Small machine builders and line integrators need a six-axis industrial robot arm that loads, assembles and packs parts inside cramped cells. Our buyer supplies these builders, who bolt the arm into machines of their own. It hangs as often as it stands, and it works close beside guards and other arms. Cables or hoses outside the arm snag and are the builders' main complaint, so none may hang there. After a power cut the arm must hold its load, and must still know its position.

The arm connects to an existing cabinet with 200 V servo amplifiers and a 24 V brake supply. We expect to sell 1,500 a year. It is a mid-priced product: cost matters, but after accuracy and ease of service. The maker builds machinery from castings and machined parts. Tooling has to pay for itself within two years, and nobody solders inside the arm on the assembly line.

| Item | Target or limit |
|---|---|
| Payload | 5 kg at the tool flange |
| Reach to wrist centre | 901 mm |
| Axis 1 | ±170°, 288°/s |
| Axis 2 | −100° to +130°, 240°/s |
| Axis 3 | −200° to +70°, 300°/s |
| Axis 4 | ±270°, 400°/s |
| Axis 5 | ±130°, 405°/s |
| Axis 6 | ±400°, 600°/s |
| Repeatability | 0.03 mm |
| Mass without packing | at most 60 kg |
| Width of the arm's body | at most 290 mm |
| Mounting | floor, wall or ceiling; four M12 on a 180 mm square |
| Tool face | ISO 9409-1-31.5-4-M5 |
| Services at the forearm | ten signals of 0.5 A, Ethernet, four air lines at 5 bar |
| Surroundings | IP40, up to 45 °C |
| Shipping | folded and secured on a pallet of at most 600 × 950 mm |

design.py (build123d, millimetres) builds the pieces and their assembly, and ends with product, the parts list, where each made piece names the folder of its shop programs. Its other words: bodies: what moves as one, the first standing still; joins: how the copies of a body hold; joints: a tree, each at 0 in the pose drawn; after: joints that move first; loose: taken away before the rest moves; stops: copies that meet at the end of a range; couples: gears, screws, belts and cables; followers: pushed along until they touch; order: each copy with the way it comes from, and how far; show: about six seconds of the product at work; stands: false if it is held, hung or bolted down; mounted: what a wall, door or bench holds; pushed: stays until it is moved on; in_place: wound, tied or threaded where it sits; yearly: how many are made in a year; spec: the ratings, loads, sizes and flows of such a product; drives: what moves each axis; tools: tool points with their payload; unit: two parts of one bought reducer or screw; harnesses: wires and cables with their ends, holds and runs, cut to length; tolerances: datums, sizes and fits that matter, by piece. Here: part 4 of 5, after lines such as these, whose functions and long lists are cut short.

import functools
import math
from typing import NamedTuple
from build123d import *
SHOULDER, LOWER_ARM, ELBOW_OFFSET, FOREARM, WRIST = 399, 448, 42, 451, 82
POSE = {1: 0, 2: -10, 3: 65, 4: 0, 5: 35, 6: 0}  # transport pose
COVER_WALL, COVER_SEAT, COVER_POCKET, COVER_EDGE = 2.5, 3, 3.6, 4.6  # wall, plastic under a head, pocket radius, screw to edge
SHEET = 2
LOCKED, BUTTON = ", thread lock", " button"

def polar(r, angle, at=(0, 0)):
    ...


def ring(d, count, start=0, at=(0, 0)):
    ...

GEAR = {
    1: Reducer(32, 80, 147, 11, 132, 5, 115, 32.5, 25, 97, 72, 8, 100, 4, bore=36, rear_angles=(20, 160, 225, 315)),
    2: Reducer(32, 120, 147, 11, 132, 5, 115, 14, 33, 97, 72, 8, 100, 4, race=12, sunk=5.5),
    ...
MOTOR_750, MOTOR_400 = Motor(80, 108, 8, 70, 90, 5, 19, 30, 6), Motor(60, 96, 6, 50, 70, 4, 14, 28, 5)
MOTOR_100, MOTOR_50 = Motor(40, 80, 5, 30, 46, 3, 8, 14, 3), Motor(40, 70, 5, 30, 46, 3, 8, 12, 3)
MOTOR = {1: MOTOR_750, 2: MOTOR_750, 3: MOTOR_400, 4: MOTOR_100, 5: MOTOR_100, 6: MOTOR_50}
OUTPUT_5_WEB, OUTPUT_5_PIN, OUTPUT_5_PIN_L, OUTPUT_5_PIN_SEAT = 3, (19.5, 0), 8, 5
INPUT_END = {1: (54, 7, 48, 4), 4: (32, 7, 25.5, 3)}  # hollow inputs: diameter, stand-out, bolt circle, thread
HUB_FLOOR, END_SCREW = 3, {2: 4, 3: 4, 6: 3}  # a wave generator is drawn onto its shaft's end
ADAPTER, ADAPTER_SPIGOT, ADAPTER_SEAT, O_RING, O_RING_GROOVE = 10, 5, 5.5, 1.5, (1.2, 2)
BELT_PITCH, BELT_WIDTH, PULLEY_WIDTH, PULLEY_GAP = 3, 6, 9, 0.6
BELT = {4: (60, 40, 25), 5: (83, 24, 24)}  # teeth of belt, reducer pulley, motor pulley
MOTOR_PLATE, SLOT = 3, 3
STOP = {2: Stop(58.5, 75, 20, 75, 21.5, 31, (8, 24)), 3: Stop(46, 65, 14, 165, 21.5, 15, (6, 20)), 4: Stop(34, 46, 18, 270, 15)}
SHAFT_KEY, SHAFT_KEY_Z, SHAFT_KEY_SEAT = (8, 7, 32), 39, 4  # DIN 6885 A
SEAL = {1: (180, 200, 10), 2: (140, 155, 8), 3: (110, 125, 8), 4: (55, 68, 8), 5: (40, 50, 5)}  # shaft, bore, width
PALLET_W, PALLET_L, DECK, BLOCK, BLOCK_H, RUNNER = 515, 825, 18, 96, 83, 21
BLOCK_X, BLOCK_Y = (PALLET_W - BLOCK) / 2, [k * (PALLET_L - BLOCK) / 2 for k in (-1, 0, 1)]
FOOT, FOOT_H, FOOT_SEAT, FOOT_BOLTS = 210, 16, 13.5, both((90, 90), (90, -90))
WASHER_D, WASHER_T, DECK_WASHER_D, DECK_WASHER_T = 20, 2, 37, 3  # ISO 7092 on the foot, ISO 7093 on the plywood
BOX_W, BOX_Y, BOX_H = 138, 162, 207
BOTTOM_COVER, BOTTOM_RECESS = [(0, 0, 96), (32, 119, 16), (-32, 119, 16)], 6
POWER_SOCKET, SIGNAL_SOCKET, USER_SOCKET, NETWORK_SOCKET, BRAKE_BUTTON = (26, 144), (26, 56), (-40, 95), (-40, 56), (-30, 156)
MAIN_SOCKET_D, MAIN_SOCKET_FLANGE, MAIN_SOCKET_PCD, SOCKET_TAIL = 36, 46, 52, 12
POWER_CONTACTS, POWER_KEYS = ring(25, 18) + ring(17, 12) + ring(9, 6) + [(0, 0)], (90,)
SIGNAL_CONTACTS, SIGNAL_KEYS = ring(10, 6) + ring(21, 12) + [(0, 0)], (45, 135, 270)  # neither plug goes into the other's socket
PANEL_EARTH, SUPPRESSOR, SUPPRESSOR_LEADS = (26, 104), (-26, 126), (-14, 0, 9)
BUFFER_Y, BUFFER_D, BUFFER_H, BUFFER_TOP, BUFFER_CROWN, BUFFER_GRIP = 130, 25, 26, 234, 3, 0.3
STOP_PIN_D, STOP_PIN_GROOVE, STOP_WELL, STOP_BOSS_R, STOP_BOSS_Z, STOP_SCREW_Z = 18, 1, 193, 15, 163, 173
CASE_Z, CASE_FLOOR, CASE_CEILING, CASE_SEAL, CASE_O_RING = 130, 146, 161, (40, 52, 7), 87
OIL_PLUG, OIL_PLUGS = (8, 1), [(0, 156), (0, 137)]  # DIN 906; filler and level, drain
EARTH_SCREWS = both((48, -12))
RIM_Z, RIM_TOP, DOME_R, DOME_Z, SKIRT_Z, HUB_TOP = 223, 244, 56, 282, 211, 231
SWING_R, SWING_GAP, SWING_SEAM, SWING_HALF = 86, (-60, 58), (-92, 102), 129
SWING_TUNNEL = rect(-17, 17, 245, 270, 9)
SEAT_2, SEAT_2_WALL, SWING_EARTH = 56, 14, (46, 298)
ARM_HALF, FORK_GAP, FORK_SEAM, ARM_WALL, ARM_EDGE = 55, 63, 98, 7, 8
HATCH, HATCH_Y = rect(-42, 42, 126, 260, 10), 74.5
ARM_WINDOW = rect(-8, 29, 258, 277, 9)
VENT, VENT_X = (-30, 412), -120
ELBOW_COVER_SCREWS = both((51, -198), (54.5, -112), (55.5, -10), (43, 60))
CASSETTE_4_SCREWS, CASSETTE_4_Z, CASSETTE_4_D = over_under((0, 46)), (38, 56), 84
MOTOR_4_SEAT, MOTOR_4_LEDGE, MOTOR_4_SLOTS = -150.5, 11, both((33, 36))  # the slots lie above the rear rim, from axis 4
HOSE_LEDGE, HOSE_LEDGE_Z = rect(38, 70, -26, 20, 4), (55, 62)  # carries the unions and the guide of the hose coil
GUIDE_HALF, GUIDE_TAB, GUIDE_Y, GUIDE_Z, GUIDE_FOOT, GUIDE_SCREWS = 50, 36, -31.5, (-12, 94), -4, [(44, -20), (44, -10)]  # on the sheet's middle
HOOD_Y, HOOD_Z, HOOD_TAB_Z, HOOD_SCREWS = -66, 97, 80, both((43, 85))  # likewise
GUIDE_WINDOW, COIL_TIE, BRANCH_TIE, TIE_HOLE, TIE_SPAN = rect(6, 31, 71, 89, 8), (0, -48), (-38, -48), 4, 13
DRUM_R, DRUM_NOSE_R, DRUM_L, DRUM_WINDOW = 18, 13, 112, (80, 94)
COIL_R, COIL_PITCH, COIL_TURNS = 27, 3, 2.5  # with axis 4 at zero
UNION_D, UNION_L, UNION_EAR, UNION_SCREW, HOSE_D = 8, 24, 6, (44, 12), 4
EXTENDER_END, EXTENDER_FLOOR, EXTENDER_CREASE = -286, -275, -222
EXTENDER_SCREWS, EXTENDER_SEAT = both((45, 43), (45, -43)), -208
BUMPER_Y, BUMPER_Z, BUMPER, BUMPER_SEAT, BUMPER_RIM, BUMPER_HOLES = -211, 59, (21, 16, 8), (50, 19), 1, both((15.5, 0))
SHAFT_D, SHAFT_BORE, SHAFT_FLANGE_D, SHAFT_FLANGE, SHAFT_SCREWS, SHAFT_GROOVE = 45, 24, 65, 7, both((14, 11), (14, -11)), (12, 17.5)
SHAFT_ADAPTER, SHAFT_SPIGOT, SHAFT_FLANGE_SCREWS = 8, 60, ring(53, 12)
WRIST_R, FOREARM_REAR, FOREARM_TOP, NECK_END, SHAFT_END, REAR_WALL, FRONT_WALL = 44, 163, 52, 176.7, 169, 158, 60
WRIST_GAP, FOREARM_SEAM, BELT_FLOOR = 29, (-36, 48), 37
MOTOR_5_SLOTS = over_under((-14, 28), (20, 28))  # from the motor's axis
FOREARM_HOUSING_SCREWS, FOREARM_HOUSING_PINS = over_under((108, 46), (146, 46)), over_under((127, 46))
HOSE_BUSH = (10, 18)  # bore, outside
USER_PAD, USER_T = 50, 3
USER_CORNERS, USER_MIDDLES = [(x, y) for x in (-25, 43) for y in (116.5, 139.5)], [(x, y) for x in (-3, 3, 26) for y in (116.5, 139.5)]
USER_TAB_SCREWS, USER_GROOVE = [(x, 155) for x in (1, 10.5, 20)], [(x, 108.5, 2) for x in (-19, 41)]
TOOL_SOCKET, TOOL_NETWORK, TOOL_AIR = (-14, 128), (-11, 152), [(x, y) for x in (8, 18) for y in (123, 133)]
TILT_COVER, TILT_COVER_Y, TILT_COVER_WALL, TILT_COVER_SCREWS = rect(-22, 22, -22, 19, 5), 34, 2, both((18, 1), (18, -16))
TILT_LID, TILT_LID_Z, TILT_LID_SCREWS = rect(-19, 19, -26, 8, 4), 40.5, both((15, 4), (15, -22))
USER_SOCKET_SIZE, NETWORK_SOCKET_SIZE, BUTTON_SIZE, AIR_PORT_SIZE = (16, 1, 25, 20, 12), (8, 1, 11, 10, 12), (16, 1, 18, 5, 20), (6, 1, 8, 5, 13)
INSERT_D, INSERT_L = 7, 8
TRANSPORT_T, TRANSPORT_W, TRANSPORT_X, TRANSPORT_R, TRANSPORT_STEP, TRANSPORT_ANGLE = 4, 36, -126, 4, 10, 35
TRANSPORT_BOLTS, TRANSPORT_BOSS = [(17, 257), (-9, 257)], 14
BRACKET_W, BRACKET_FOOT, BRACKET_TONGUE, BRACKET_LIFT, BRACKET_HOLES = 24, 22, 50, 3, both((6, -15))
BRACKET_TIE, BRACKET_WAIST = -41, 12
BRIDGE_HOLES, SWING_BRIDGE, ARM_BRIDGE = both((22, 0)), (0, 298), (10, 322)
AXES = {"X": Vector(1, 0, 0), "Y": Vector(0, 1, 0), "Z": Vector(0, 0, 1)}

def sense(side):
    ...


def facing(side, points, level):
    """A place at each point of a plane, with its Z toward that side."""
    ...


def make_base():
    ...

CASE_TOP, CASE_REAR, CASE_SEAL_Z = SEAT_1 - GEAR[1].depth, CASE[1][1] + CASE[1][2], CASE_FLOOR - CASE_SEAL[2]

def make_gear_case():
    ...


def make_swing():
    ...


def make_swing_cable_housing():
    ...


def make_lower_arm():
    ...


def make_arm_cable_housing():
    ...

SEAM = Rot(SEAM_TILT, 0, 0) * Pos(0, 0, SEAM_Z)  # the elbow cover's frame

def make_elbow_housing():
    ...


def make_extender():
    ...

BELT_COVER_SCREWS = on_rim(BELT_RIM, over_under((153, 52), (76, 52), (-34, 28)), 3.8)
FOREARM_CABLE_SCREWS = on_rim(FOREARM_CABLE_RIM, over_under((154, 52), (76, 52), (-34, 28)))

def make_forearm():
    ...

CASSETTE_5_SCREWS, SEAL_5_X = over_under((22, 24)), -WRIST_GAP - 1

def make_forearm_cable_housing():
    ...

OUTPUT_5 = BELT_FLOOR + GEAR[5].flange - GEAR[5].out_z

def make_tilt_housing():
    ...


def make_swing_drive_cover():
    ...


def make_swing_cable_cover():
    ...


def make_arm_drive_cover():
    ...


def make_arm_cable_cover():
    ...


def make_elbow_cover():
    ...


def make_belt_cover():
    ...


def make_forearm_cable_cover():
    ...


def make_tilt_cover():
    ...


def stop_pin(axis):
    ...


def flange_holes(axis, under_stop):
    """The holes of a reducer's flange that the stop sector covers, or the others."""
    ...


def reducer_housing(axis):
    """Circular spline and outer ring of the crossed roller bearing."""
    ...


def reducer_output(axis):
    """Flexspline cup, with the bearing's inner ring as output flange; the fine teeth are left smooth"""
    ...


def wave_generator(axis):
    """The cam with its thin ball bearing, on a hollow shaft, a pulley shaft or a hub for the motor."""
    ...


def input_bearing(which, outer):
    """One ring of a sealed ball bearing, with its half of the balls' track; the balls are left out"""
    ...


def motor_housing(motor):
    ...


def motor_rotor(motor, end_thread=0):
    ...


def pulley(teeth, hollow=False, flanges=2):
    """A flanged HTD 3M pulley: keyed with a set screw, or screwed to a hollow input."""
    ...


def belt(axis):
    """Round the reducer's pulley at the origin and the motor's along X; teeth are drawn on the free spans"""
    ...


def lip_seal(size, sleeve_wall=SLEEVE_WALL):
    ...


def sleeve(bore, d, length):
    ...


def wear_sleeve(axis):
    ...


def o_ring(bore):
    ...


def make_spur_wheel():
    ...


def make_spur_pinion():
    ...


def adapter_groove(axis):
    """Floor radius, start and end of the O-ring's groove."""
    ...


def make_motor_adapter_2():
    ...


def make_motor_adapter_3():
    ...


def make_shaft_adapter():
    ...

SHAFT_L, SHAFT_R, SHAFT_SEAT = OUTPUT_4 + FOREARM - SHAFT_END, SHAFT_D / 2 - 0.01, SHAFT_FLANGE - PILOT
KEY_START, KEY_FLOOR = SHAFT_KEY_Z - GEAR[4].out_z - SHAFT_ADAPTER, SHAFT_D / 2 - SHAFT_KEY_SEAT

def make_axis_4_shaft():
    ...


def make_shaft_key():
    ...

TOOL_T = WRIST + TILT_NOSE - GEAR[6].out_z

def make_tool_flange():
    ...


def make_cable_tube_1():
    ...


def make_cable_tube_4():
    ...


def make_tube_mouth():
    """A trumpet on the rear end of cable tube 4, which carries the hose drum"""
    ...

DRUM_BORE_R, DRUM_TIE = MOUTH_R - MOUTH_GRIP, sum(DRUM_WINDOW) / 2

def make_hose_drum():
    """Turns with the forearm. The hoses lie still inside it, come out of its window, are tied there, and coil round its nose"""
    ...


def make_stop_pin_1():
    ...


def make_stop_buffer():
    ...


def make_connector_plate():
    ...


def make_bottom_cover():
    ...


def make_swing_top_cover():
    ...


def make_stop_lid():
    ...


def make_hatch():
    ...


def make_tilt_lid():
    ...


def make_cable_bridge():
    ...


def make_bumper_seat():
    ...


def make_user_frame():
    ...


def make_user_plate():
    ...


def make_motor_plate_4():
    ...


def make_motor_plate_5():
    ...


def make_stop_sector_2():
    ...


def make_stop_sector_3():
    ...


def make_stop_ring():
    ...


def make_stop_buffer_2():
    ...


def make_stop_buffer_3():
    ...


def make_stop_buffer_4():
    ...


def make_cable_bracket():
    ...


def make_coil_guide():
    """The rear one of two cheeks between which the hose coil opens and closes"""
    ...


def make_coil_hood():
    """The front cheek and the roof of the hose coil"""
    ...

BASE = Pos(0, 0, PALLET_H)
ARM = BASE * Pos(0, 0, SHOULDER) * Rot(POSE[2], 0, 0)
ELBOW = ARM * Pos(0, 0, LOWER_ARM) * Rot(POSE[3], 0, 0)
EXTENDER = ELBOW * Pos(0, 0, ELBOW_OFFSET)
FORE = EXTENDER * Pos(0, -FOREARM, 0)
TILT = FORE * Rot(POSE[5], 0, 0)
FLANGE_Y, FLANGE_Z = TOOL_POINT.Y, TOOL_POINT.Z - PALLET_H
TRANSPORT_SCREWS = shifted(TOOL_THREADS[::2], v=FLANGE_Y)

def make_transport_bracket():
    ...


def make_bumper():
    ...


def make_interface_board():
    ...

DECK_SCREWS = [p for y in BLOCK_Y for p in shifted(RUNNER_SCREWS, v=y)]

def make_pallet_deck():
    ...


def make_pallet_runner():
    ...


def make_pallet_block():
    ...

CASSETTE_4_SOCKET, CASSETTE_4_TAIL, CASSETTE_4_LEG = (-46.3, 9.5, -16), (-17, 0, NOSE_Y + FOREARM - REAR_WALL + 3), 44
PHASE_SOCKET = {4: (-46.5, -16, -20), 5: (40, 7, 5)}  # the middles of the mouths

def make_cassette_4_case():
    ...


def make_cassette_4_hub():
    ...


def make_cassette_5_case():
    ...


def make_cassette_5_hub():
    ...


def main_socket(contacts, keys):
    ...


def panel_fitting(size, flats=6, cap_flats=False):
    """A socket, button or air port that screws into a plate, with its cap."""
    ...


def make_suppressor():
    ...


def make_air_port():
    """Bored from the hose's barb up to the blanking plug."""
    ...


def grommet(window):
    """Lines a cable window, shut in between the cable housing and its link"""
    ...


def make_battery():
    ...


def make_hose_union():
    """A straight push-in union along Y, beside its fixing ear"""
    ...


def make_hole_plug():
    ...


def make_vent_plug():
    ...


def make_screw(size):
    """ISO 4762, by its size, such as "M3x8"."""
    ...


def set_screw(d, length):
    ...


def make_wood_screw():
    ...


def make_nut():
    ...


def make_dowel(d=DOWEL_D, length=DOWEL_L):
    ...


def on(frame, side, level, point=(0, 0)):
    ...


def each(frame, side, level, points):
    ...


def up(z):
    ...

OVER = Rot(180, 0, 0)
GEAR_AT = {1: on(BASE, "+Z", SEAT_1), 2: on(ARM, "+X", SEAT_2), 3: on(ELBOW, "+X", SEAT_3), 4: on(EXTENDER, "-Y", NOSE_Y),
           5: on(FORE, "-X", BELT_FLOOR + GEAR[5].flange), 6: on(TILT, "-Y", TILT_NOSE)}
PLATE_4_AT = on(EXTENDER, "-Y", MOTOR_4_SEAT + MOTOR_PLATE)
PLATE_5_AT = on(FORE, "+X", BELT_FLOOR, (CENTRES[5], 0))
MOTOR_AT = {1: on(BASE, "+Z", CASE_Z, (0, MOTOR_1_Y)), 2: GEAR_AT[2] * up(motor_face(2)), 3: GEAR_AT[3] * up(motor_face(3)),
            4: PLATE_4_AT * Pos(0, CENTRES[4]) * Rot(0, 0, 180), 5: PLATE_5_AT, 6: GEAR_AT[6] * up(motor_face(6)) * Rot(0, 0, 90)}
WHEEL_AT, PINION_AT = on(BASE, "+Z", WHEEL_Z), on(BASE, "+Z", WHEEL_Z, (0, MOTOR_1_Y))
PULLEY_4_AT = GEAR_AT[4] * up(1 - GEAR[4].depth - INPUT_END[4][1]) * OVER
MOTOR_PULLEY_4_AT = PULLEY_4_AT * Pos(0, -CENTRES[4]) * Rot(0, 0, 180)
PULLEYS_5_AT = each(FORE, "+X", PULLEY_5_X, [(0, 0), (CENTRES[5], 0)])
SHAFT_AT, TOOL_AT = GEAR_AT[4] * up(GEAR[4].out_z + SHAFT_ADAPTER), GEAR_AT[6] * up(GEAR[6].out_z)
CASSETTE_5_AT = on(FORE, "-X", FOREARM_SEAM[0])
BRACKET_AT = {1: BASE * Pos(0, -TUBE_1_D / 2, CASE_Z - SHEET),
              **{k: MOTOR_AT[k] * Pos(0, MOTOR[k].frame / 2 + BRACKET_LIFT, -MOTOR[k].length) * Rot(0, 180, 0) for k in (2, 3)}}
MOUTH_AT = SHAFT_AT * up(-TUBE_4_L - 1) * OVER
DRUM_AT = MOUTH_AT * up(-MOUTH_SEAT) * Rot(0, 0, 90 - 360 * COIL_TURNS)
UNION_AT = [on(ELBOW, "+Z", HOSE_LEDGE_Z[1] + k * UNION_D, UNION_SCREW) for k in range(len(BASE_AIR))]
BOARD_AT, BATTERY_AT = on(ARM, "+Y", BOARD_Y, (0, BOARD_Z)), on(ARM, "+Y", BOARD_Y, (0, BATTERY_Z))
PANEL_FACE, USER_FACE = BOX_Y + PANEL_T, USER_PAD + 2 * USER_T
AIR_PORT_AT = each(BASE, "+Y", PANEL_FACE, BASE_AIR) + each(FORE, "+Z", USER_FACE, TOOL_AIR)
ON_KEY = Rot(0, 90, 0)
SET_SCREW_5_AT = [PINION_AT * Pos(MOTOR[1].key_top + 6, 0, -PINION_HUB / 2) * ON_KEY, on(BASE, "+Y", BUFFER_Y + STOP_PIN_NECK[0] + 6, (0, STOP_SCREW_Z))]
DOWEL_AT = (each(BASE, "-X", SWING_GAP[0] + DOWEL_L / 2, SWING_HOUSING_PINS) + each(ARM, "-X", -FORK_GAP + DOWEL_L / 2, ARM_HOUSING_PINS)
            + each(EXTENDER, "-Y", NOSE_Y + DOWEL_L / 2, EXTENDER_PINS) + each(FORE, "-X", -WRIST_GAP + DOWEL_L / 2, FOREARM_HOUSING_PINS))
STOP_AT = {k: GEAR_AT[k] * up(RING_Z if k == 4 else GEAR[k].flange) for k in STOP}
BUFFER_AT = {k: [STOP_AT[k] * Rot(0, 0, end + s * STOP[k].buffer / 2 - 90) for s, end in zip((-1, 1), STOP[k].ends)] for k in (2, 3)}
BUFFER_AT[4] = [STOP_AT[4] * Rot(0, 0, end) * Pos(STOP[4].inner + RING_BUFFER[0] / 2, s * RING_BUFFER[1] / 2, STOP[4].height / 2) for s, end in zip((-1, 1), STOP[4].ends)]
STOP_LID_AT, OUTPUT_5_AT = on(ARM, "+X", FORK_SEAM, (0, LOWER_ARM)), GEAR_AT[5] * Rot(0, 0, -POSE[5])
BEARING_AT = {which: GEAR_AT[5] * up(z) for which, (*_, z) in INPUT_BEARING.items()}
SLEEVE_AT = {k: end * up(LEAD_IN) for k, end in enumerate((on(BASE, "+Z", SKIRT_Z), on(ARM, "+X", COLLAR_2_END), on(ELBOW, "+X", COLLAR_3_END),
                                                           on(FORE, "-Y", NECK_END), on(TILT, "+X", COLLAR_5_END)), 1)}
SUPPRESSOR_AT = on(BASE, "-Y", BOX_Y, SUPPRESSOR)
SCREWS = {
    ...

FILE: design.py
    "shaft end 3": ("rotor 3", "M4x10" + LOCKED, [MOTOR_AT[3] * up(MOTOR[3].shaft_length + HUB_FLOOR)]),
    "reducer 3": ("elbow", "M4x12", each(GEAR_AT[3], "+Z", GEAR[3].flange - GEAR[3].sunk, flange_holes(3, False))),
    "stop 3": ("elbow", "M4x25", each(STOP_AT[3], "+Z", STOP[3].height - GEAR[3].screw - 1, flange_holes(3, True))),
    "bracket 3": ("elbow", "M3x8", each(BRACKET_AT[3], "+Z", SHEET, BRACKET_HOLES)),
    "coil guide": ("elbow", "M3x8", each(ELBOW, "+Z", HOSE_LEDGE_Z[1] + SHEET, GUIDE_SCREWS)),
    "coil hood": ("elbow", "M3x6" + LOCKED, each(ELBOW, "+Y", GUIDE_Y + 1.5 * SHEET, HOOD_SCREWS)),
    "unions": ("elbow", "M3x40" + LOCKED, [UNION_AT[-1] * up(UNION_D)]),

    "pulley 4": ("input 4", "M3x12" + LOCKED, each(PULLEY_4_AT, "+Z", PULLEY_WIDTH, ring(INPUT_END[4][2], 6))),
    "reducer 4": ("elbow", "M3x12", each(GEAR_AT[4], "+Z", GEAR[4].flange, GEAR[4].holes)),
    "motor 4": ("elbow", "M3x8", each(MOTOR_AT[4], "-Z", -MOTOR[4].flange, MOTOR[4].holes)),
    "motor plate 4": ("elbow", "M4x12", each(PLATE_4_AT, "-Z", 0, MOTOR_4_SLOTS)),
    "cassette 4": ("elbow", "M3x50", each(GEAR_AT[4], "+Z", CASSETTE_4_LEG, CASSETTE_4_SCREWS)),
    "extender": ("elbow", "M5x20", each(EXTENDER, "-Y", EXTENDER_SEAT, EXTENDER_SCREWS)),
    "bumper": ("elbow", "M3x12", each(EXTENDER, "+Z", BUMPER_Z + USER_T + BUMPER[2] - 4, [(0, BUMPER_Y)])),
    "elbow cover": ("elbow", "M3x8", each(ELBOW * SEAM, "+Z", COVER_SEAT, ELBOW_COVER_SCREWS)),
    "output 4": ("forearm", "M3x8" + LOCKED, each(SHAFT_AT, "+Z", -SHAFT_ADAPTER / 2, GEAR[4].out_holes)),
    "shaft": ("forearm", "M3x10", each(SHAFT_AT, "+Z", SHAFT_SEAT, SHAFT_FLANGE_SCREWS)),
    "forearm": ("forearm", "M5x20", each(FORE, "-Y", REAR_WALL, SHAFT_SCREWS)),
    "reducer 5": ("forearm", "M3x10", each(GEAR_AT[5], "-Z", 0, GEAR[5].holes)),
    "motor 5": ("forearm", "M3x8", each(MOTOR_AT[5], "-Z", -MOTOR[5].flange, MOTOR[5].holes)),
    "motor plate 5": ("forearm", "M3x10", each(PLATE_5_AT, "+Z", MOTOR_PLATE, MOTOR_5_SLOTS)),
    "forearm cable housing": ("forearm", "M3x8", each(FORE, "-X", FOREARM_SEAM[0] + 3.5, FOREARM_HOUSING_SCREWS)),
    "cassette 5": ("forearm", "M3x6", each(CASSETTE_5_AT, "+Z", SHEET, CASSETTE_5_SCREWS)),
    "user plate": ("forearm", "M2.5x6", each(FORE, "+Z", USER_FACE, USER_MIDDLES)),
    "user corners": ("forearm", "M2.5x12", each(FORE, "+Z", USER_FACE, USER_CORNERS)),
    "user tab": ("forearm", "M2.5x8", each(FORE, "+Z", USER_PAD + USER_T, USER_TAB_SCREWS)),
    "belt cover": ("forearm", "M3x8", each(FORE, "+X", FOREARM_SEAM[1] + COVER_SEAT, BELT_COVER_SCREWS)),
    "forearm cable cover": ("forearm", "M3x8", each(FORE, "-X", FOREARM_SEAM[0] - COVER_SEAT, FOREARM_CABLE_SCREWS)),
    "output 5": ("tilt", "M4x8" + BUTTON + LOCKED, each(TILT, "-X", OUTPUT_5 - OUTPUT_5_WEB, GEAR[5].out_holes)),
    "motor 6": ("tilt", "M3x10", each(MOTOR_AT[6], "-Z", -MOTOR[6].flange, MOTOR[6].holes)),
    "shaft end 6": ("rotor 6", "M3x8" + LOCKED, [MOTOR_AT[6] * up(MOTOR[6].shaft_length + HUB_FLOOR)]),
    "reducer 6": ("tilt", "M2.5x12", each(GEAR_AT[6], "+Z", GEAR[6].flange - GEAR[6].sunk, GEAR[6].holes)),
    "tilt cover": ("tilt", "M2.5x8", each(TILT, "+Y", TILT_COVER_Y + COVER_SEAT, TILT_COVER_SCREWS)),
    "tilt lid": ("tilt", "M2.5x6", each(TILT, "+Z", TILT_LID_Z + SHEET, TILT_LID_SCREWS)),
    "output 6": ("flange", "M3x8" + LOCKED, each(TOOL_AT, "+Z", TOOL_T - 3.5, GEAR[6].out_holes)),
    "transport, swing": (None, "M6x16", each(BASE, "-X", TRANSPORT_X - TRANSPORT_T, TRANSPORT_BOLTS)),
    "transport, flange": (None, "M5x10", each(BASE, "-Z", FLANGE_Z - TRANSPORT_T, TRANSPORT_SCREWS)),
}


def placed(places, piece):
    return [place * piece for place in places]


def placed_screws(size):
    return placed([place for _, s, places in SCREWS.values() if s == size for place in places], make_screw(size))


def screws(*uses):
    """The names of the copies that serve these uses."""
    count, names = {}, []
    for use, (_, size, places) in SCREWS.items():
        for _ in places:
            count[size] = count.get(size, 0) + 1
            if use in uses:
                names.append(f"Screw {size}-{count[size]}")
    return names


if __name__ == "__main__":
    assembly = Compound(children=[
        BASE * make_base(),  # Base-1
        BASE * make_pallet_deck(),  # Pallet deck-1
        *placed([Pos(0, y, 0) * OVER for y in BLOCK_Y], make_pallet_runner()),  # Pallet runner
        *placed([Pos(0, y, RUNNER) * Rot(0, 0, a) * Pos(BLOCK_X, 0) for y in BLOCK_Y for a in (0, 180)], make_pallet_block()),  # Pallet block
        *placed(each(BASE, "+Z", 0, DECK_SCREWS) + facing("-Z", DECK_SCREWS, 0), make_wood_screw()),  # Wood screw
        *placed(each(BASE, "+Z", FOOT_SEAT, FOOT_BOLTS), sleeve(13, WASHER_D, WASHER_T)),  # Washer
        *placed(each(BASE, "-Z", -DECK, FOOT_BOLTS), sleeve(13, DECK_WASHER_D, DECK_WASHER_T)),  # Deck washer
        *placed(each(BASE, "+Z", FOOT_SEAT + WASHER_T, FOOT_BOLTS), make_nut()),  # Nut
        BASE * make_transport_bracket(),  # Transport bracket-1
        on(BASE, "+Z", BOTTOM_RECESS - SHEET) * make_bottom_cover(),  # Bottom cover-1
        on(BASE, "+Y", BOX_Y) * make_connector_plate(),  # Connector plate-1
        on(BASE, "+Y", PANEL_FACE, POWER_SOCKET) * main_socket(POWER_CONTACTS, POWER_KEYS),  # Controller socket-1
        on(BASE, "+Y", PANEL_FACE, SIGNAL_SOCKET) * main_socket(SIGNAL_CONTACTS, SIGNAL_KEYS),  # Signal socket-1
        SUPPRESSOR_AT * make_suppressor(),  # Brake suppressor-1
        *placed([on(BASE, "+Y", PANEL_FACE, USER_SOCKET), on(FORE, "+Z", USER_FACE, TOOL_SOCKET)], panel_fitting(USER_SOCKET_SIZE, 12, cap_flats=True)),  # User socket
        *placed([on(BASE, "+Y", PANEL_FACE, NETWORK_SOCKET), on(FORE, "+Z", USER_PAD + USER_T, TOOL_NETWORK)], panel_fitting(NETWORK_SOCKET_SIZE)),  # Ethernet socket
        *placed(AIR_PORT_AT, make_air_port()),  # Air port
        on(BASE, "+Y", PANEL_FACE, BRAKE_BUTTON) * panel_fitting(BUTTON_SIZE),  # Brake release button-1
        on(BASE, "+Z", STOP_BOSS_Z, (0, BUFFER_Y)) * make_stop_pin_1(),  # Stop pin 1-1
        on(BASE, "-Z", BUFFER_TOP, (0, BUFFER_Y)) * make_stop_buffer(),  # Stop buffer-1
        GEAR_AT[1] * reducer_housing(1),  # Reducer 1 housing-1
        GEAR_AT[1] * reducer_output(1),  # Reducer 1 flexspline-1
        GEAR_AT[1] * wave_generator(1),  # Reducer 1 wave generator-1
        WHEEL_AT * make_spur_wheel(),  # Spur wheel-1
        PINION_AT * make_spur_pinion(),  # Spur pinion-1
        *placed(SET_SCREW_5_AT, set_screw(5, 6)),  # Set screw M5, thread lock
        BASE * make_gear_case(),  # Gear case-1
        on(BASE, "+Z", CASE_SEAL_Z) * lip_seal(CASE_SEAL, 0),  # Gear case seal-1
        on(BASE, "+Z", CASE_TOP - O_RING_GROOVE[0] / 2) * o_ring(CASE_O_RING),  # Gear case O-ring-1
        *placed(each(BASE, "+Y", CASE_REAR, OIL_PLUGS), set_screw(OIL_PLUG[0], OIL_PLUG[0])),  # Oil plug
        on(BASE, "+Z", CASE_Z) * make_cable_tube_1(),  # Cable tube 1-1
        MOTOR_AT[1] * up(O_RING_GROOVE[0] / 2) * o_ring(MOTOR[1].pilot),  # Motor O-ring 1-1
        *placed([MOTOR_AT[1], MOTOR_AT[2]], motor_housing(MOTOR_750)),  # Motor 750 W
        *placed([MOTOR_AT[1], MOTOR_AT[2]], motor_rotor(MOTOR_750, END_SCREW[2])),  # Motor 750 W rotor
        *placed(BRACKET_AT.values(), make_cable_bracket()),  # Cable bracket
        on(BASE, "-Z", SKIRT_Z + SEAL[1][2]) * lip_seal(SEAL[1]),  # Lip seal 1-1
        SLEEVE_AT[1] * wear_sleeve(1),  # Wear sleeve 1-1
        BASE * make_swing(),  # Swing-1
        on(BASE, "+Z", DOME_Z - SHEET) * make_swing_top_cover(),  # Swing top cover-1
        BASE * make_swing_cable_housing(),  # Swing cable housing-1
        BASE * Pos(SWING_GAP[0], 0, 0) * grommet(SWING_TUNNEL),  # Swing grommet-1
        BASE * make_swing_drive_cover(),  # Swing drive cover-1
        BASE * make_swing_cable_cover(),  # Swing cable cover-1
        on(BASE, "-X", SWING_GAP[0], (0, SHOULDER)) * lip_seal(SEAL[2]),  # Lip seal 2-1
        SLEEVE_AT[2] * wear_sleeve(2),  # Wear sleeve 2-1
        *placed([on(BASE, "-X", SWING_SEAM[0], SWING_BRIDGE), on(ARM, "-X", -FORK_SEAM, ARM_BRIDGE)], make_cable_bridge()),  # Cable bridge
        *placed(DOWEL_AT, make_dowel()),  # Dowel
        ARM * make_lower_arm(),  # Lower arm-1
        GEAR_AT[2] * reducer_housing(2),  # Reducer 2 housing-1
        GEAR_AT[2] * Rot(0, 0, -POSE[2]) * reducer_output(2),  # Reducer 2 flexspline-1
        GEAR_AT[2] * wave_generator(2),  # Reducer 2 wave generator-1
        STOP_AT[2] * make_stop_sector_2(),  # Stop sector 2-1
        GEAR_AT[2] * Pos(stop_pin(2)) * make_dowel(*STOP[2].pin),  # Stop pin 2-1
        *placed(BUFFER_AT[2], make_stop_buffer_2()),  # Stop buffer 2
        MOTOR_AT[2] * make_motor_adapter_2(),  # Motor adapter 2-1
        MOTOR_AT[2] * up(ADAPTER + 2) * o_ring(2 * adapter_groove(2)[0]),  # O-ring 2-1
        MOTOR_AT[2] * up(O_RING_GROOVE[0] / 2) * o_ring(MOTOR[2].pilot),  # Motor O-ring 2-1
        ARM * make_arm_cable_housing(),  # Arm cable housing-1
        ARM * Pos(-FORK_GAP, 0, 0) * grommet(ARM_WINDOW),  # Arm grommet-1
        ARM * make_arm_drive_cover(),  # Arm drive cover-1
        STOP_LID_AT * make_stop_lid(),  # Stop lid-1
        ARM * make_arm_cable_cover(),  # Arm cable cover-1
        on(ARM, "-X", VENT_X, VENT) * sleeve(6, INSERT_D, -INSERT_L),  # Insert-1
        on(ARM, "-X", VENT_X, VENT) * make_vent_plug(),  # Vent plug-1
        on(ARM, "+Y", HATCH_Y) * make_hatch(),  # Hatch-1
        BOARD_AT * make_interface_board(),  # Interface board-1
        BATTERY_AT * make_battery(),  # Battery-1
        on(ARM, "-X", -FORK_GAP, (0, LOWER_ARM)) * lip_seal(SEAL[3]),  # Lip seal 3-1
        SLEEVE_AT[3] * wear_sleeve(3),  # Wear sleeve 3-1
        ELBOW * make_elbow_housing(),  # Elbow housing-1
        ELBOW * SEAM * make_elbow_cover(),  # Elbow cover-1
        GEAR_AT[3] * reducer_housing(3),  # Reducer 3 housing-1
        GEAR_AT[3] * Rot(0, 0, -POSE[3]) * reducer_output(3),  # Reducer 3 flexspline-1
        GEAR_AT[3] * wave_generator(3),  # Reducer 3 wave generator-1
        STOP_AT[3] * make_stop_sector_3(),  # Stop sector 3-1
        GEAR_AT[3] * Pos(stop_pin(3)) * make_dowel(*STOP[3].pin),  # Stop pin 3-1
        *placed(BUFFER_AT[3], make_stop_buffer_3()),  # Stop buffer 3
        MOTOR_AT[3] * make_motor_adapter_3(),  # Motor adapter 3-1
        MOTOR_AT[3] * up(ADAPTER + 2) * o_ring(2 * adapter_groove(3)[0]),  # O-ring 3-1
        MOTOR_AT[3] * up(O_RING_GROOVE[0] / 2) * o_ring(MOTOR[3].pilot),  # Motor O-ring 3-1
        MOTOR_AT[3] * motor_housing(MOTOR_400),  # Motor 400 W-1
        MOTOR_AT[3] * motor_rotor(MOTOR_400, END_SCREW[3]),  # Motor 400 W rotor-1
        GEAR_AT[4] * reducer_housing(4),  # Reducer 4 housing-1
        GEAR_AT[4] * reducer_output(4),  # Reducer 4 flexspline-1
        GEAR_AT[4] * wave_generator(4),  # Reducer 4 wave generator-1
        PULLEY_4_AT * pulley(BELT[4][1], hollow=True),  # Pulley 40-1
        MOTOR_PULLEY_4_AT * pulley(BELT[4][2]),  # Pulley 25-1
        PULLEY_4_AT * up(PULLEY_WIDTH / 2) * Rot(0, 0, -90) * belt(4),  # Timing belt 4-1
        PLATE_4_AT * make_motor_plate_4(),  # Motor plate 4-1
        *placed([MOTOR_AT[4], MOTOR_AT[5]], motor_housing(MOTOR_100)),  # Motor 100 W
        *placed([MOTOR_AT[4], MOTOR_AT[5]], motor_rotor(MOTOR_100)),  # Motor 100 W rotor
        SHAFT_AT * up(-SHAFT_ADAPTER) * make_shaft_adapter(),  # Shaft adapter-1
        SHAFT_AT * make_axis_4_shaft(),  # Axis 4 shaft-1
        SHAFT_AT * make_cable_tube_4(),  # Cable tube 4-1
        MOUTH_AT * make_tube_mouth(),  # Tube mouth-1
        DRUM_AT * make_hose_drum(),  # Hose drum-1
        ELBOW * make_coil_guide(),  # Coil guide-1
        ELBOW * make_coil_hood(),  # Coil hood-1
        *placed(UNION_AT, make_hose_union()),  # Hose union
        GEAR_AT[4] * make_cassette_4_case(),  # Circuit cassette 4-1
        GEAR_AT[4] * make_cassette_4_hub(),  # Circuit cassette 4 hub-1
        SHAFT_AT * Pos(KEY_FLOOR, 0, KEY_START + SHAFT_KEY[2] / 2) * Rot(0, 90, 0) * make_shaft_key(),  # Shaft key-1
        STOP_AT[4] * make_stop_ring(),  # Stop ring-1
        *placed(BUFFER_AT[4], make_stop_buffer_4()),  # Stop buffer 4
        EXTENDER * make_extender(),  # Extender-1
        on(EXTENDER, "+Y", EXTENDER_END + 1) * lip_seal(SEAL[4]),  # Lip seal 4-1
        SLEEVE_AT[4] * wear_sleeve(4),  # Wear sleeve 4-1
        on(EXTENDER, "+Z", BUMPER_Z, (0, BUMPER_Y)) * make_bumper_seat(),  # Bumper seat-1
        on(EXTENDER, "+Z", BUMPER_Z + USER_T, (0, BUMPER_Y)) * make_bumper(),  # Bumper-1
        FORE * make_forearm(),  # Forearm-1
        on(FORE, "+Y", REAR_WALL) * sleeve(HOSE_BUSH[0], HOSE_BUSH[1] + 0.4, SHAFT_END - REAR_WALL),  # Hose bush-1
        *placed(each(FORE, "-Y", FRONT_WALL + 1, SHAFT_SCREWS) + each(EXTENDER, "-Y", EXTENDER_END + 1, EXTENDER_SCREWS), make_hole_plug()),  # Hole plug
        FORE * make_forearm_cable_housing(),  # Forearm cable housing-1
        FORE * make_forearm_cable_cover(),  # Forearm cable cover-1
        FORE * make_belt_cover(),  # Belt cover-1
        on(FORE, "+Z", USER_PAD) * make_user_frame(),  # User frame-1
        on(FORE, "+Z", USER_PAD + USER_T) * make_user_plate(),  # User plate-1
        GEAR_AT[5] * reducer_housing(5),  # Reducer 5 housing-1
        OUTPUT_5_AT * reducer_output(5),  # Reducer 5 flexspline-1
        GEAR_AT[5] * wave_generator(5),  # Reducer 5 wave generator-1
        BEARING_AT["rear"] * input_bearing("rear", outer=True),  # Reducer 5 rear bearing outer ring-1
        BEARING_AT["rear"] * input_bearing("rear", outer=False),  # Reducer 5 rear bearing inner ring-1
        BEARING_AT["front"] * input_bearing("front", outer=True),  # Reducer 5 front bearing outer ring-1
        BEARING_AT["front"] * input_bearing("front", outer=False),  # Reducer 5 front bearing inner ring-1
        on(TILT, "+X", OUTPUT_5 - OUTPUT_5_PIN_L / 2, OUTPUT_5_PIN) * make_dowel(length=OUTPUT_5_PIN_L),  # Wrist dowel-1
        PLATE_5_AT * make_motor_plate_5(),  # Motor plate 5-1
        PULLEYS_5_AT[0] * pulley(BELT[5][1]),  # Pulley 24-1
        PULLEYS_5_AT[1] * pulley(BELT[5][2], flanges=1),  # Open pulley 24-1
        *placed([at * Pos(MOTOR_100.key_top + 4, 0, PULLEY_WIDTH / 2) * ON_KEY for at in (MOTOR_PULLEY_4_AT, *PULLEYS_5_AT)], set_screw(3, 4)),  # Set screw M3, thread lock
        PULLEYS_5_AT[0] * up(PULLEY_WIDTH / 2) * belt(5),  # Timing belt 5-1
        on(FORE, "-X", SEAL_5_X) * lip_seal(SEAL[5]),  # Lip seal 5-1
        SLEEVE_AT[5] * wear_sleeve(5),  # Wear sleeve 5-1
        CASSETTE_5_AT * make_cassette_5_case(),  # Circuit cassette 5-1
        CASSETTE_5_AT * make_cassette_5_hub(),  # Circuit cassette 5 hub-1
        TILT * make_tilt_housing(),  # Tilt housing-1
        TILT * make_tilt_cover(),  # Tilt cover-1
        on(TILT, "+Z", TILT_LID_Z) * make_tilt_lid(),  # Tilt lid-1
        GEAR_AT[6] * reducer_housing(6),  # Reducer 6 housing-1
        GEAR_AT[6] * reducer_output(6),  # Reducer 6 flexspline-1
        GEAR_AT[6] * Rot(0, 0, 90) * wave_generator(6),  # Reducer 6 wave generator-1
        MOTOR_AT[6] * motor_housing(MOTOR_50),  # Motor 50 W-1
        MOTOR_AT[6] * motor_rotor(MOTOR_50, END_SCREW[6]),  # Motor 50 W rotor-1
        TOOL_AT * make_tool_flange(),  # Tool flange-1
        *placed_screws("M2.5x6"),  # Screw M2.5x6
        *placed_screws("M2.5x8"),  # Screw M2.5x8
        *placed_screws("M2.5x12"),  # Screw M2.5x12
        *placed_screws("M3x6"),  # Screw M3x6
        *placed_screws("M3x6" + LOCKED),  # Screw M3x6, thread lock
        *placed_screws("M3x8"),  # Screw M3x8
        *placed_screws("M3x8" + LOCKED),  # Screw M3x8, thread lock
        *placed_screws("M3x10"),  # Screw M3x10
        *placed_screws("M3x12"),  # Screw M3x12
        *placed_screws("M3x12" + LOCKED),  # Screw M3x12, thread lock
        *placed_screws("M3x40" + LOCKED),  # Screw M3x40, thread lock
        *placed_screws("M3x50"),  # Screw M3x50
        *placed_screws("M4x5"),  # Screw M4x5
        *placed_screws("M4x8"),  # Screw M4x8
        *placed_screws("M4x8" + BUTTON + LOCKED),  # Screw M4x8 button, thread lock
        *placed_screws("M4x10"),  # Screw M4x10
        *placed_screws("M4x10" + LOCKED),  # Screw M4x10, thread lock
        *placed_screws("M4x12"),  # Screw M4x12
        *placed_screws("M4x14"),  # Screw M4x14
        *placed_screws("M4x20"),  # Screw M4x20
        *placed_screws("M4x25"),  # Screw M4x25
        *placed_screws("M5x10"),  # Screw M5x10
        *placed_screws("M5x16"),  # Screw M5x16
        *placed_screws("M5x20"),  # Screw M5x20
        *placed_screws("M5x35"),  # Screw M5x35
        *placed_screws("M6x16"),  # Screw M6x16
        *placed_screws("M6x20" + LOCKED),  # Screw M6x20, thread lock
        *placed_screws("M8x20" + LOCKED),  # Screw M8x20, thread lock
        *placed_screws("M12x60"),  # Screw M12x60
    ])


def point(frame, x=0, y=0, z=0):
    return [round(c, 3) for c in (frame * Pos(x, y, z)).position]

def way(frame, side):
    """A direction of a frame, given as a side or as a vector, in the product's frame."""
    along = AXES[side[1]] * sense(side) if isinstance(side, str) else Vector(side).normalized()
    return [round(c, 6) for c in (frame * Pos(along)).position - frame.position]


# ================================================================ wiring
# Supply, all from the controller in its own cabinet, whose stop circuit cuts the amplifiers and drops the brakes:
#   motors    six 200 V servo amplifiers, 4 A (axes 1, 2), 2.6 A (3), 0.9 A (4, 5), 0.6 A (6), three times that at peak: power socket to each motor's plug;
#             their bus has 325 V DC, and 390 while they brake, so the phases' PTFE wires and Micro-Fit plugs are of 600 V
#   brakes    24 V, 1.8 A: power socket, through the release button's closed contact, to a splice with the suppressor, and on to each motor's plug;
#             pressed, the button changes over to a line from the signal socket, which the stop circuit cuts until the arm stands with its amplifiers off
#   board     24 V, 0.2 A, and RS-485: signal socket to J1
#   encoders  5 V, 0.4 A, standby 3.6 V, RS-485 and screen, from the board: J2 to axes 1 to 3, J3 to axes 4 to 6; the battery on J4
#   user      ten lines of 49 V 0.5 A, Ethernet and four air lines of 5 bar: base to forearm
#   earth     power socket to screws of their own on connector plate and gear case, a second wire on to the swing, and one to each motor, which earths its link;
#             for the wrist one heavy wire runs to the elbow, and goes on by four ways of cassette 4 and two of cassette 5
# In every plug that carries both, earth pins stand between the phases and the brake lines.
# The wires cross axes 4 and 5 in the circuit cassettes. Hoses and Ethernet are a harness of their own from the elbow on, and pass the hollow of axis 4;
# behind it they lie in a coil on a drum that turns with the forearm, which winds or unwinds it by three quarters of a turn, so they bend and don't twist.
# Each harness is soldered and tested on the bench, and only plugged on the robot.
# Across axes 1 to 3 the fine-stranded wires lie loose, so that each twists by itself; their ties are shut with the axis in the middle of its range.
PHASE = {1: ("AWG20", 4), 2: ("AWG20", 4), 3: ("AWG22", 2.6), 4: ("AWG24", 0.9), 5: ("AWG24", 0.9), 6: ("AWG26", 0.6)}
PAIRS = ["red", "black", "orange", "brown", "blue", "white"]
TRUNK_R, BUNDLE_R, HOSES_R, BRANCH_R = 7.3, {1: 9}, 5.2, 4.3  # bracket 1 holds more than the trunk
COIL_STEPS = round(8 * COIL_TURNS)  # the coil lies on the drum's nose, and climbs to the tie in its last half turn
HOSE_COIL = [(x, GUIDE_Y - 7 - max(COIL_PITCH * k / 8, 19 - 2.5 * (COIL_STEPS - k)), z)
             for k in range(1, COIL_STEPS) for x, z in [polar(max(COIL_R, 47 - 6 * k), 90 + 45 * k)]]
HOSE_LEAD = [(x, y, z) for r, a, y in ((22, 40, -59), (18, 80, -59), (12, 135, -61), (10, 210, -70), (9, 270, -86))  # through the drum's window
             for x, z in [polar(r, 90 + 360 * COIL_TURNS + a)]]
# the pins of U, V, W, earth, brake and its return; a Micro-Fit counts row by row. Cassette 5 has the pins of a motor, cassette 4 a row for each axis
MOTOR_PINS = (1, 2, 5, 3, 4, 8)
CASSETTE_4_PINS = {5: (1, 2, 3, 4, 6, 7), 6: (8, 9, 10, 11, 13, 14)}
SOCKET_PINS = {axis: (3 * axis - 2, 3 * axis - 1, 3 * axis, 18 + axis, None, 30 + axis) for axis in GEAR}  # phases in the outer ring, earths in the second, brakes inside
ENCODER_WAY = {5: 10, 6: 16}  # the pin before each encoder's first, in the signal plug of cassette 4
POWER_WAYS, MORE_EARTHS = 14, {4: (5, 12), 5: (7,)}  # ways of the cassettes
HUB_POWER, HUB_SIGNAL, HUB_WAYS, HUB_PITCH = (FOREARM_SEAM[0], -6, 0), (FOREARM_SEAM[0], 4, 0), 8, 1  # where the leads leave the hub of cassette 5
MOTOR_COPIES = {1: ("Motor 750 W", 1), 2: ("Motor 750 W", 2), 3: ("Motor 400 W", 1), 4: ("Motor 100 W", 1), 5: ("Motor 100 W", 2), 6: ("Motor 50 W", 1)}


def motor(axis):
    name, k = MOTOR_COPIES[axis]
    return [f"{name}-{k}", f"{name} rotor-{k}"]


def encoder_nets(axis):
    bus = f"BUS{1 if axis < 4 else 2}"
    return ["+5V", "GND", "STANDBY", "SCREEN", bus + "_A", bus + "_B"]


def wire_end(copy, by, frame, at, out, row, **more):
    return {"on": copy, "by": by, "at": point(frame, *at), "out": way(frame, out), "row": way(frame, row), **more}


def cups(copy, frame, tail, contacts):
    """The solder cups behind a round socket."""
    return wire_end(copy, "solder", frame, (0, 0, -tail), "-Z", "+X", pins={str(k): point(frame, *p, -tail) for k, p in enumerate(contacts, 1)})


def by_column(ways):
    """A Micro-Fit's pins from end to end. A cassette's leads leave its hub in this order: phases, earths, brake lines."""
    return [k + row for k in range(1, ways // 2 + 1) for row in (0, ways // 2)]


def motor_ends(*axes, **more):
    return {f"{name} {axis}": wire_end(motor(axis)[0], plug, MOTOR_AT[axis], at, "+X", "+Y", keyed="label with the axis number", **more)
            for axis in axes for name, plug, at in zip(("motor", "encoder"), ("Micro-Fit 2x4", "JST GH 6"), MOTOR[axis].sockets)}


def hold(frame, at, along, tie=None):
    return {"at": point(frame, *at), "along": way(frame, along), **({"tie": tie} if tie else {})}


def bracket_ties(*numbers):
    return {f"bracket {k}": hold(BRACKET_AT[k], (0, SHEET + BUNDLE_R.get(k, TRUNK_R), BRACKET_TIE), "+Z" if k == 1 else "-Z", f"Cable bracket-{k}") for k in numbers}


def inline(plug, mate, link, frame, at, out):
    """One half of a plug pair that lies in the run."""
    return {"by": plug, "mates": mate, "body": link, "at": point(frame, *at), "out": way(frame, out), "row": way(frame, "+X")}


def led(frame, *points):
    return [point(frame, *p) for p in points]


def motor_wires(axis, start, end, first, last=MOTOR_PINS, **spliced):
    """Phases, earth and brake; a net that is named starts at a splice."""
    size, amps = PHASE[axis]
    cores = [*[(f"{phase}{axis}", size, colour, amps) for phase, colour in zip("UVW", ("red", "white", "black"))], ("PE", size, "green-yellow", 0),
             ("BRAKE", "AWG26", "yellow", 0.3), ("BRAKE_0V", "AWG26", "blue", 0.3)]
    return [[net, spliced.get(net, f"{start}.{a}"), f"{end}.{b}", f"{gauge} PTFE flex {colour}", load] for (net, gauge, colour, load), a, b in zip(cores, first, last)]


def earth_wire(start, end, size="AWG24"):
    return ["PE", start, end, f"{size} PTFE flex green-yellow"]


def signal_wires(nets, start, end, first=0, last=0, amps=0.1):
    return [[net, f"{start}.{first + k}", f"{end}.{last + k}", f"AWG28 PTFE flex {PAIRS[(k - 1) % 6]}", amps] for k, net in enumerate(nets, 1)]


def screened(nets, start, end, first=0, last=0):
    """The core on the net SCREEN is the screen's drain wire."""
    return {"kind": f"{len(nets)}x0.08 screened robot cable, twisted pairs", "d": 3, "from": start, "to": end,
            "cores": [[net, str(first + k), str(last + k), colour, 0.2] for k, (net, colour) in enumerate(zip(nets, PAIRS), 1)]}


USER_NETS, USER_CONTACTS, NETWORK_CONTACTS = [f"USER{k}" for k in range(1, 11)], ring(9, 8) + ring(3, 2), [*ring(3, 4), polar(2.8, 45)]  # the last is the shell's
# D coding has its pairs on the diagonals
NETWORK_CORES = [[net, pin, pin, colour, 0.1] for net, pin, colour in (("TX+", "1", "yellow"), ("TX-", "3", "orange"), ("RX+", "2", "white"), ("RX-", "4", "blue"),
                                                                       ("SCREEN", "5", "grey"))]
ELBOW_NETWORK, TOOL_NETWORK_PLUG, TOOL_USER_PLUG = (27, 12, 72), (-30, 149, -10), (-42, 138, -6)  # where the plug pairs lie


def network_cable(start, end):
    return {"kind": "5x0.08 screened robot cable, twisted pairs", "d": 3, "from": start, "to": end, "cores": NETWORK_CORES}


def air_ends(ports, side):
    """The ends of four hoses: on air ports, and in one side of the unions."""
    return {**{f"air {k}": wire_end(f"Air port-{n}", "fitting", AIR_PORT_AT[n - 1], (0, 0, -AIR_PORT_SIZE[4]), "-Z", "+X") for k, n in enumerate(ports, 1)},
            **{f"union {k}": wire_end(f"Hose union-{k}", "fitting", place, (-UNION_EAR, sense(side) * UNION_L / 2, UNION_D / 2), side, "+X")
               for k, place in enumerate(UNION_AT, 1)}}


HOSES = [{"kind": "PU hose 4x2.5", "d": HOSE_D, "from": f"air {k}", "to": f"union {k}"} for k in (1, 2, 3, 4)]
ON_THE_BENCH = ["power", "signal", "user", "network", "button", "suppressor", "plate earth", *[f"air {k}" for k in (1, 2, 3, 4)]]
ABOVE_AXIS_1 = ["swing", "swing earth", "bracket 2", "J1", "J2", "J3", "fork", "bracket 3", "elbow", "cassette power", "cassette signal", "elbow network",
                *[f"union {k}" for k in (1, 2, 3, 4)], *[f"{plug} {axis}" for plug in ("motor", "encoder") for axis in (2, 3, 4)]]
BEHIND_COIL = ["hood", "elbow network", *[f"union {k}" for k in (1, 2, 3, 4)]]
HARNESSES = [
    # the trunk comes with the connector plate, is drawn through axis 1 while the swing's top is open, and on through each link as that is fitted;
    # it is tied and plugged when the arm is whole
    {"name": "Main", "after": "@connector plate",
     "ends": {"power": cups("Controller socket-1", on(BASE, "+Y", PANEL_FACE, POWER_SOCKET), SOCKET_TAIL, POWER_CONTACTS),
              "signal": cups("Signal socket-1", on(BASE, "+Y", PANEL_FACE, SIGNAL_SOCKET), SOCKET_TAIL, SIGNAL_CONTACTS),
              "user": cups("User socket-1", on(BASE, "+Y", PANEL_FACE, USER_SOCKET), USER_SOCKET_SIZE[4], USER_CONTACTS),
              "network": cups("Ethernet socket-1", on(BASE, "+Y", PANEL_FACE, NETWORK_SOCKET), NETWORK_SOCKET_SIZE[4], NETWORK_CONTACTS),
              "elbow network": inline("DF11 2x3", "Axis 4.elbow network", "elbow", ELBOW, ELBOW_NETWORK, "+Y"),
              "button": cups("Brake release button-1", on(BASE, "+Y", PANEL_FACE, BRAKE_BUTTON), BUTTON_SIZE[4], ring(8, 3)),
              "suppressor": wire_end("Brake suppressor-1", "lead", SUPPRESSOR_AT, SUPPRESSOR_LEADS, "+Z", "+X", pitch=4),
              "brakes": {"by": "splice", **hold(BASE, (46, 122, 118), "-Z")}, "earths": {"by": "splice", "body": "elbow", **hold(ELBOW, (-42, -140, 4), "-Y")},
              "plate earth": wire_end(screws("plate earth")[0], "ring M4", BASE, (PANEL_EARTH[0], BOX_Y, PANEL_EARTH[1]), "-X", "-Y"),
              "earth": wire_end(screws("earth")[0], "ring M4", BASE, (*EARTH_SCREWS[0], CASE_Z), "+Y", "-Z"),
              "bond": wire_end(screws("earth")[1], "ring M4", BASE, (*EARTH_SCREWS[1], CASE_Z), "+Y", "-Z"),
              "swing earth": wire_end(screws("swing earth")[0], "ring M4", BASE, (SWING_SEAM[0], *SWING_EARTH), "-Z", "-X"),
              **air_ends((1, 2, 3, 4), "+Y"),
              **{ref: {"board": "Interface board-1", "ref": ref} for ref in ("J1", "J2", "J3")},
              **motor_ends(1, 2, 3, 4),
              **{f"cassette {use}": wire_end("Circuit cassette 4-1", plug, GEAR_AT[4], at, "-Z", "+Y")
                 for use, plug, at in (("power", "Micro-Fit 2x7", PHASE_SOCKET[4]), ("signal", "DF11 2x11", CASSETTE_4_SOCKET))}},
     "holds": {"right": hold(BASE, (22, 126, 92), "-X"), "left": hold(BASE, (-32, 124, 80), (-3, -1, -1)), "hoses": hold(BASE, (-10, 126, 135), "-Z"),
               **bracket_ties(1, 2, 3),
               "swing": hold(BASE, (SWING_SEAM[0] - SHEET - TRUNK_R, *SWING_BRIDGE), "+Z", "Cable bridge-1"),
               "hub": hold(ARM, (6, 14, 100), (0, 1, 4)), "board": hold(ARM, (-18, 20, 184), "+Z"),
               "fork": hold(ARM, (TRUNK_R - FORK_SEAM, *ARM_BRIDGE), "+Z", "Cable bridge-2"),
               "rear": hold(ELBOW, (0, 36, 50), (-2, 3, 1)), "elbow": hold(ELBOW, (*BRANCH_TIE, HOOD_Z + SHEET / 2 + BRANCH_R), "-Y", "Coil hood-1")},
     "runs": [["power", 70, "right"], ["signal", 50, "right"], ["brakes", 39, "right"], ["button", 39, "hoses"], ["suppressor", 62, "left"], ["plate earth", 55, "right"],
              ["right", 100, *led(BASE, (52, 112, 88), (62, 80, 82)), "motor 1"], ["right", 195, *led(BASE, (52, 112, 72), (64, 72, 56)), "encoder 1"],
              ["right", 160, *led(BASE, (51, 110, 105), (54, 40, 122)), "earth"], ["right", 58, "left"], ["user", 36, "left"], ["network", 42, "left"],
              ["air 1", 68, "hoses"], ["air 2", 68, *led(BASE, (-21, 135, 170)), "hoses"], ["air 3", 77, *led(BASE, (21, 135, 170), (8, 128, 152)), "hoses"],
              ["air 4", 85, *led(BASE, (32, 131, 166), (8, 126, 150)), "hoses"], ["hoses", 63, "left"],
              {"via": ["left", 230, *led(BASE, (-51, 100, 68), (-52, 40, 42), (-30, 0, 34), (-3, -5, 58)), "bracket 1"], "cover": "ties"},
              ["bracket 1", 340, *led(BASE, (0, -3, 135), (3, 0, 218), (-12, 0, 248), (-45, 0, 256), (-75, 0, 257), (-98, 0, 274)), "swing",
               225, *led(BASE, (-108, 0, 360)), *led(ARM, (-112, 0, 10), (-97, 0, 46), (-68, 0, 52)), "bracket 2",
               79, *led(ARM, (-3, 3, 64)), "hub", 95, "board", 190, *led(ARM, (-20, 12, 240), (-45, 9, 267), (-72, 9, 269), (-89, 10, 290)), "fork",
               240, *led(ARM, (-97, 6, 400)), *led(ELBOW, (-98, 0, 5), (-78, 0, 36), (-50, 0, 42)), "bracket 3",
               140, *led(ELBOW, (4, -3, 54), (-4, -4, 80), (-28, -14, 97)), "elbow"],
              ["bracket 3", 56, *led(ELBOW, (5, 14, 45)), "rear"],
              *[["rear", 101 + 3 * k, *led(ELBOW, (-2, 58, 52 + 3 * k), (22, 62, 57 + 5 * k)), f"union {k}"] for k in (1, 2, 3, 4)],
              ["rear", 115, *led(ELBOW, (-6, 56, 58), (10, 68, 66), (27, 50, 72)), "elbow network"],
              ["hub", 130, *led(ARM, (-8, 44, 55), (-14, 62, 16)), "motor 2"], ["hub", 140, *led(ARM, (-22, 44, 60), (-40, 64, 16)), "encoder 2"],
              ["hub", 100, *led(ARM, (-8, 45, 122), (-13, 68, 140)), "J1"],
              ["board", 80, *led(ARM, (-38, 36, 174), (-39, 62, 171)), "J2"], ["board", 80, *led(ARM, (-38, 36, 194), (-39, 62, 196)), "J3"],
              ["rear", 95, *led(ELBOW, (-10, 60, 38), (-7, 60, 6)), "motor 3"], ["rear", 105, *led(ELBOW, (-18, 62, 40), (-28, 58, 6)), "encoder 3"],
              ["elbow", 74, *led(ELBOW, (-46, -92, 92)), "motor 4"], ["elbow", 67, *led(ELBOW, (-46, -74, 97), (-48, -86, 85)), "encoder 4"],
              ["elbow", 156, *led(ELBOW, (-40, -110, 84), (-46, -128, 48), (-46, -146, 29)), "cassette power"],
              ["elbow", 146, *led(ELBOW, (-40, -110, 86), (-44, -134, 60), (-46, -150, 52)), "cassette signal"],
              ["elbow", 150, *led(ELBOW, (-44, -94, 80), (-44, -120, 16)), "earths"],
              ["bond", 135, *led(BASE, (-46, 22, 112), (-30, 10, 72), (-8, -2, 70)), "bracket 1"], ["swing earth", 85, *led(BASE, (-97, 38, 270), (-100, 14, 272)), "swing"]],
     "wires": [*[wire for axis in (1, 2, 3, 4) for wire in motor_wires(axis, "power", f"motor {axis}", SOCKET_PINS[axis], BRAKE="brakes.1")],
               *[wire for axis in (5, 6) for wire in motor_wires(axis, "power", "cassette power", SOCKET_PINS[axis], CASSETTE_4_PINS[axis], BRAKE="brakes.1", PE="earths.1")],
               ["BRAKE_24V", "power.37", "button.3", "AWG22 PTFE orange", 1.8], ["RELEASE_24V", "signal.6", "button.1", "AWG22 PTFE red", 1.8],
               ["BRAKE", "button.2", "brakes.1", "AWG22 PTFE yellow", 1.8],
               ["BRAKE", "suppressor.1", "brakes.1", "AWG22 PTFE yellow"], ["BRAKE_0V", "suppressor.2", "power.31", "AWG22 PTFE blue"],
               earth_wire("power.29", "earth.1", "AWG16"), earth_wire("power.27", "plate earth.1", "AWG16"), earth_wire("bond.1", "swing earth.1", "AWG20"),
               earth_wire("power.25", "earths.1", "AWG16"), *[earth_wire("earths.1", f"cassette power.{k}") for k in MORE_EARTHS[4]],
               *signal_wires(USER_NETS, "user", "cassette signal", amps=0.5)],
     "cables": [screened(["+24V", "GND", "HOST_A", "HOST_B", "SCREEN"], "signal", "J1"),
                network_cable("network", "elbow network"),
                *[screened(encoder_nets(axis), "J2", f"encoder {axis}", 6 * axis - 6) for axis in (1, 2, 3)], screened(encoder_nets(4), "J3", "encoder 4"),
                *[screened(encoder_nets(axis), "J3", "cassette signal", 6 * axis - 24, ENCODER_WAY[axis]) for axis in (5, 6)],
                *HOSES]},
    # the hoses are long enough to be pushed onto their ports with the user plate lifted
    {"name": "Axis 4", "after": screws("cassette 5")[0],
     "ends": {**air_ends((5, 6, 7, 8), "-Y"), "elbow network": inline("DF11 2x3", "Main.elbow network", "elbow", ELBOW, ELBOW_NETWORK, "-Y"),
              "tool network": inline("DF11 2x3", "Tool network.plug", "forearm", FORE, TOOL_NETWORK_PLUG, "-Z")},
     "holds": {"hood": hold(ELBOW, (*COIL_TIE, HOOD_Z - SHEET / 2 - HOSES_R), "-X", "Coil hood-1"),
               "drum": hold(DRUM_AT, (-DRUM_R - HOSES_R, 0, DRUM_TIE), "+Y", "Hose drum-1"),
               "ports": {"by": "Hose bush-1", **hold(FORE, (0, (REAR_WALL + SHAFT_END) / 2, 0), "-Y")}},
     "runs": [*[[f"union {k}", 77 - 2 * k, *led(ELBOW, (23, -31, 80 + k)), "hood"] for k in (1, 2, 3, 4)], ["elbow network", 76, *led(ELBOW, (20, -31, 82)), "hood"],
              ["hood", 474, *led(EXTENDER, *HOSE_COIL), "drum"], {"via": ["drum", 282, *led(EXTENDER, *HOSE_LEAD, (0, -120, 0), (0, -200, 0)), "ports"], "cover": "ties"},
              *[["ports", 116, *led(FORE, (-4, 138, -8), (x - 8, y - 4, -22), (x + 4, y, -4)), f"air {k}"] for k, (x, y) in enumerate(TOOL_AIR, 1)],
              ["ports", 100, *led(FORE, (-2, 138, -14), (-12, 140, -35), (-28, 148, -28)), "tool network"]],
     "cables": [network_cable("elbow network", "tool network"), *HOSES]},
    {"name": "Tool network", "after": "@user plate",
     "ends": {"socket": cups("Ethernet socket-2", on(FORE, "+Z", USER_PAD + USER_T, TOOL_NETWORK), NETWORK_SOCKET_SIZE[4], NETWORK_CONTACTS),
              "plug": inline("DF11 2x3", "Axis 4.tool network", "forearm", FORE, TOOL_NETWORK_PLUG, "+Z")},
     "runs": [["socket", 54, "plug"]], "cables": [network_cable("socket", "plug")]},
    {"name": "Tool signals", "after": "@user plate",
     "ends": {"socket": cups("User socket-2", on(FORE, "+Z", USER_FACE, TOOL_SOCKET), USER_SOCKET_SIZE[4], USER_CONTACTS),
              "plug": inline("DF11 2x5", "Forearm.user", "forearm", FORE, TOOL_USER_PLUG, "+Z")},
     "runs": [["socket", 62, "plug"]], "wires": signal_wires(USER_NETS, "socket", "plug", amps=0.5)},
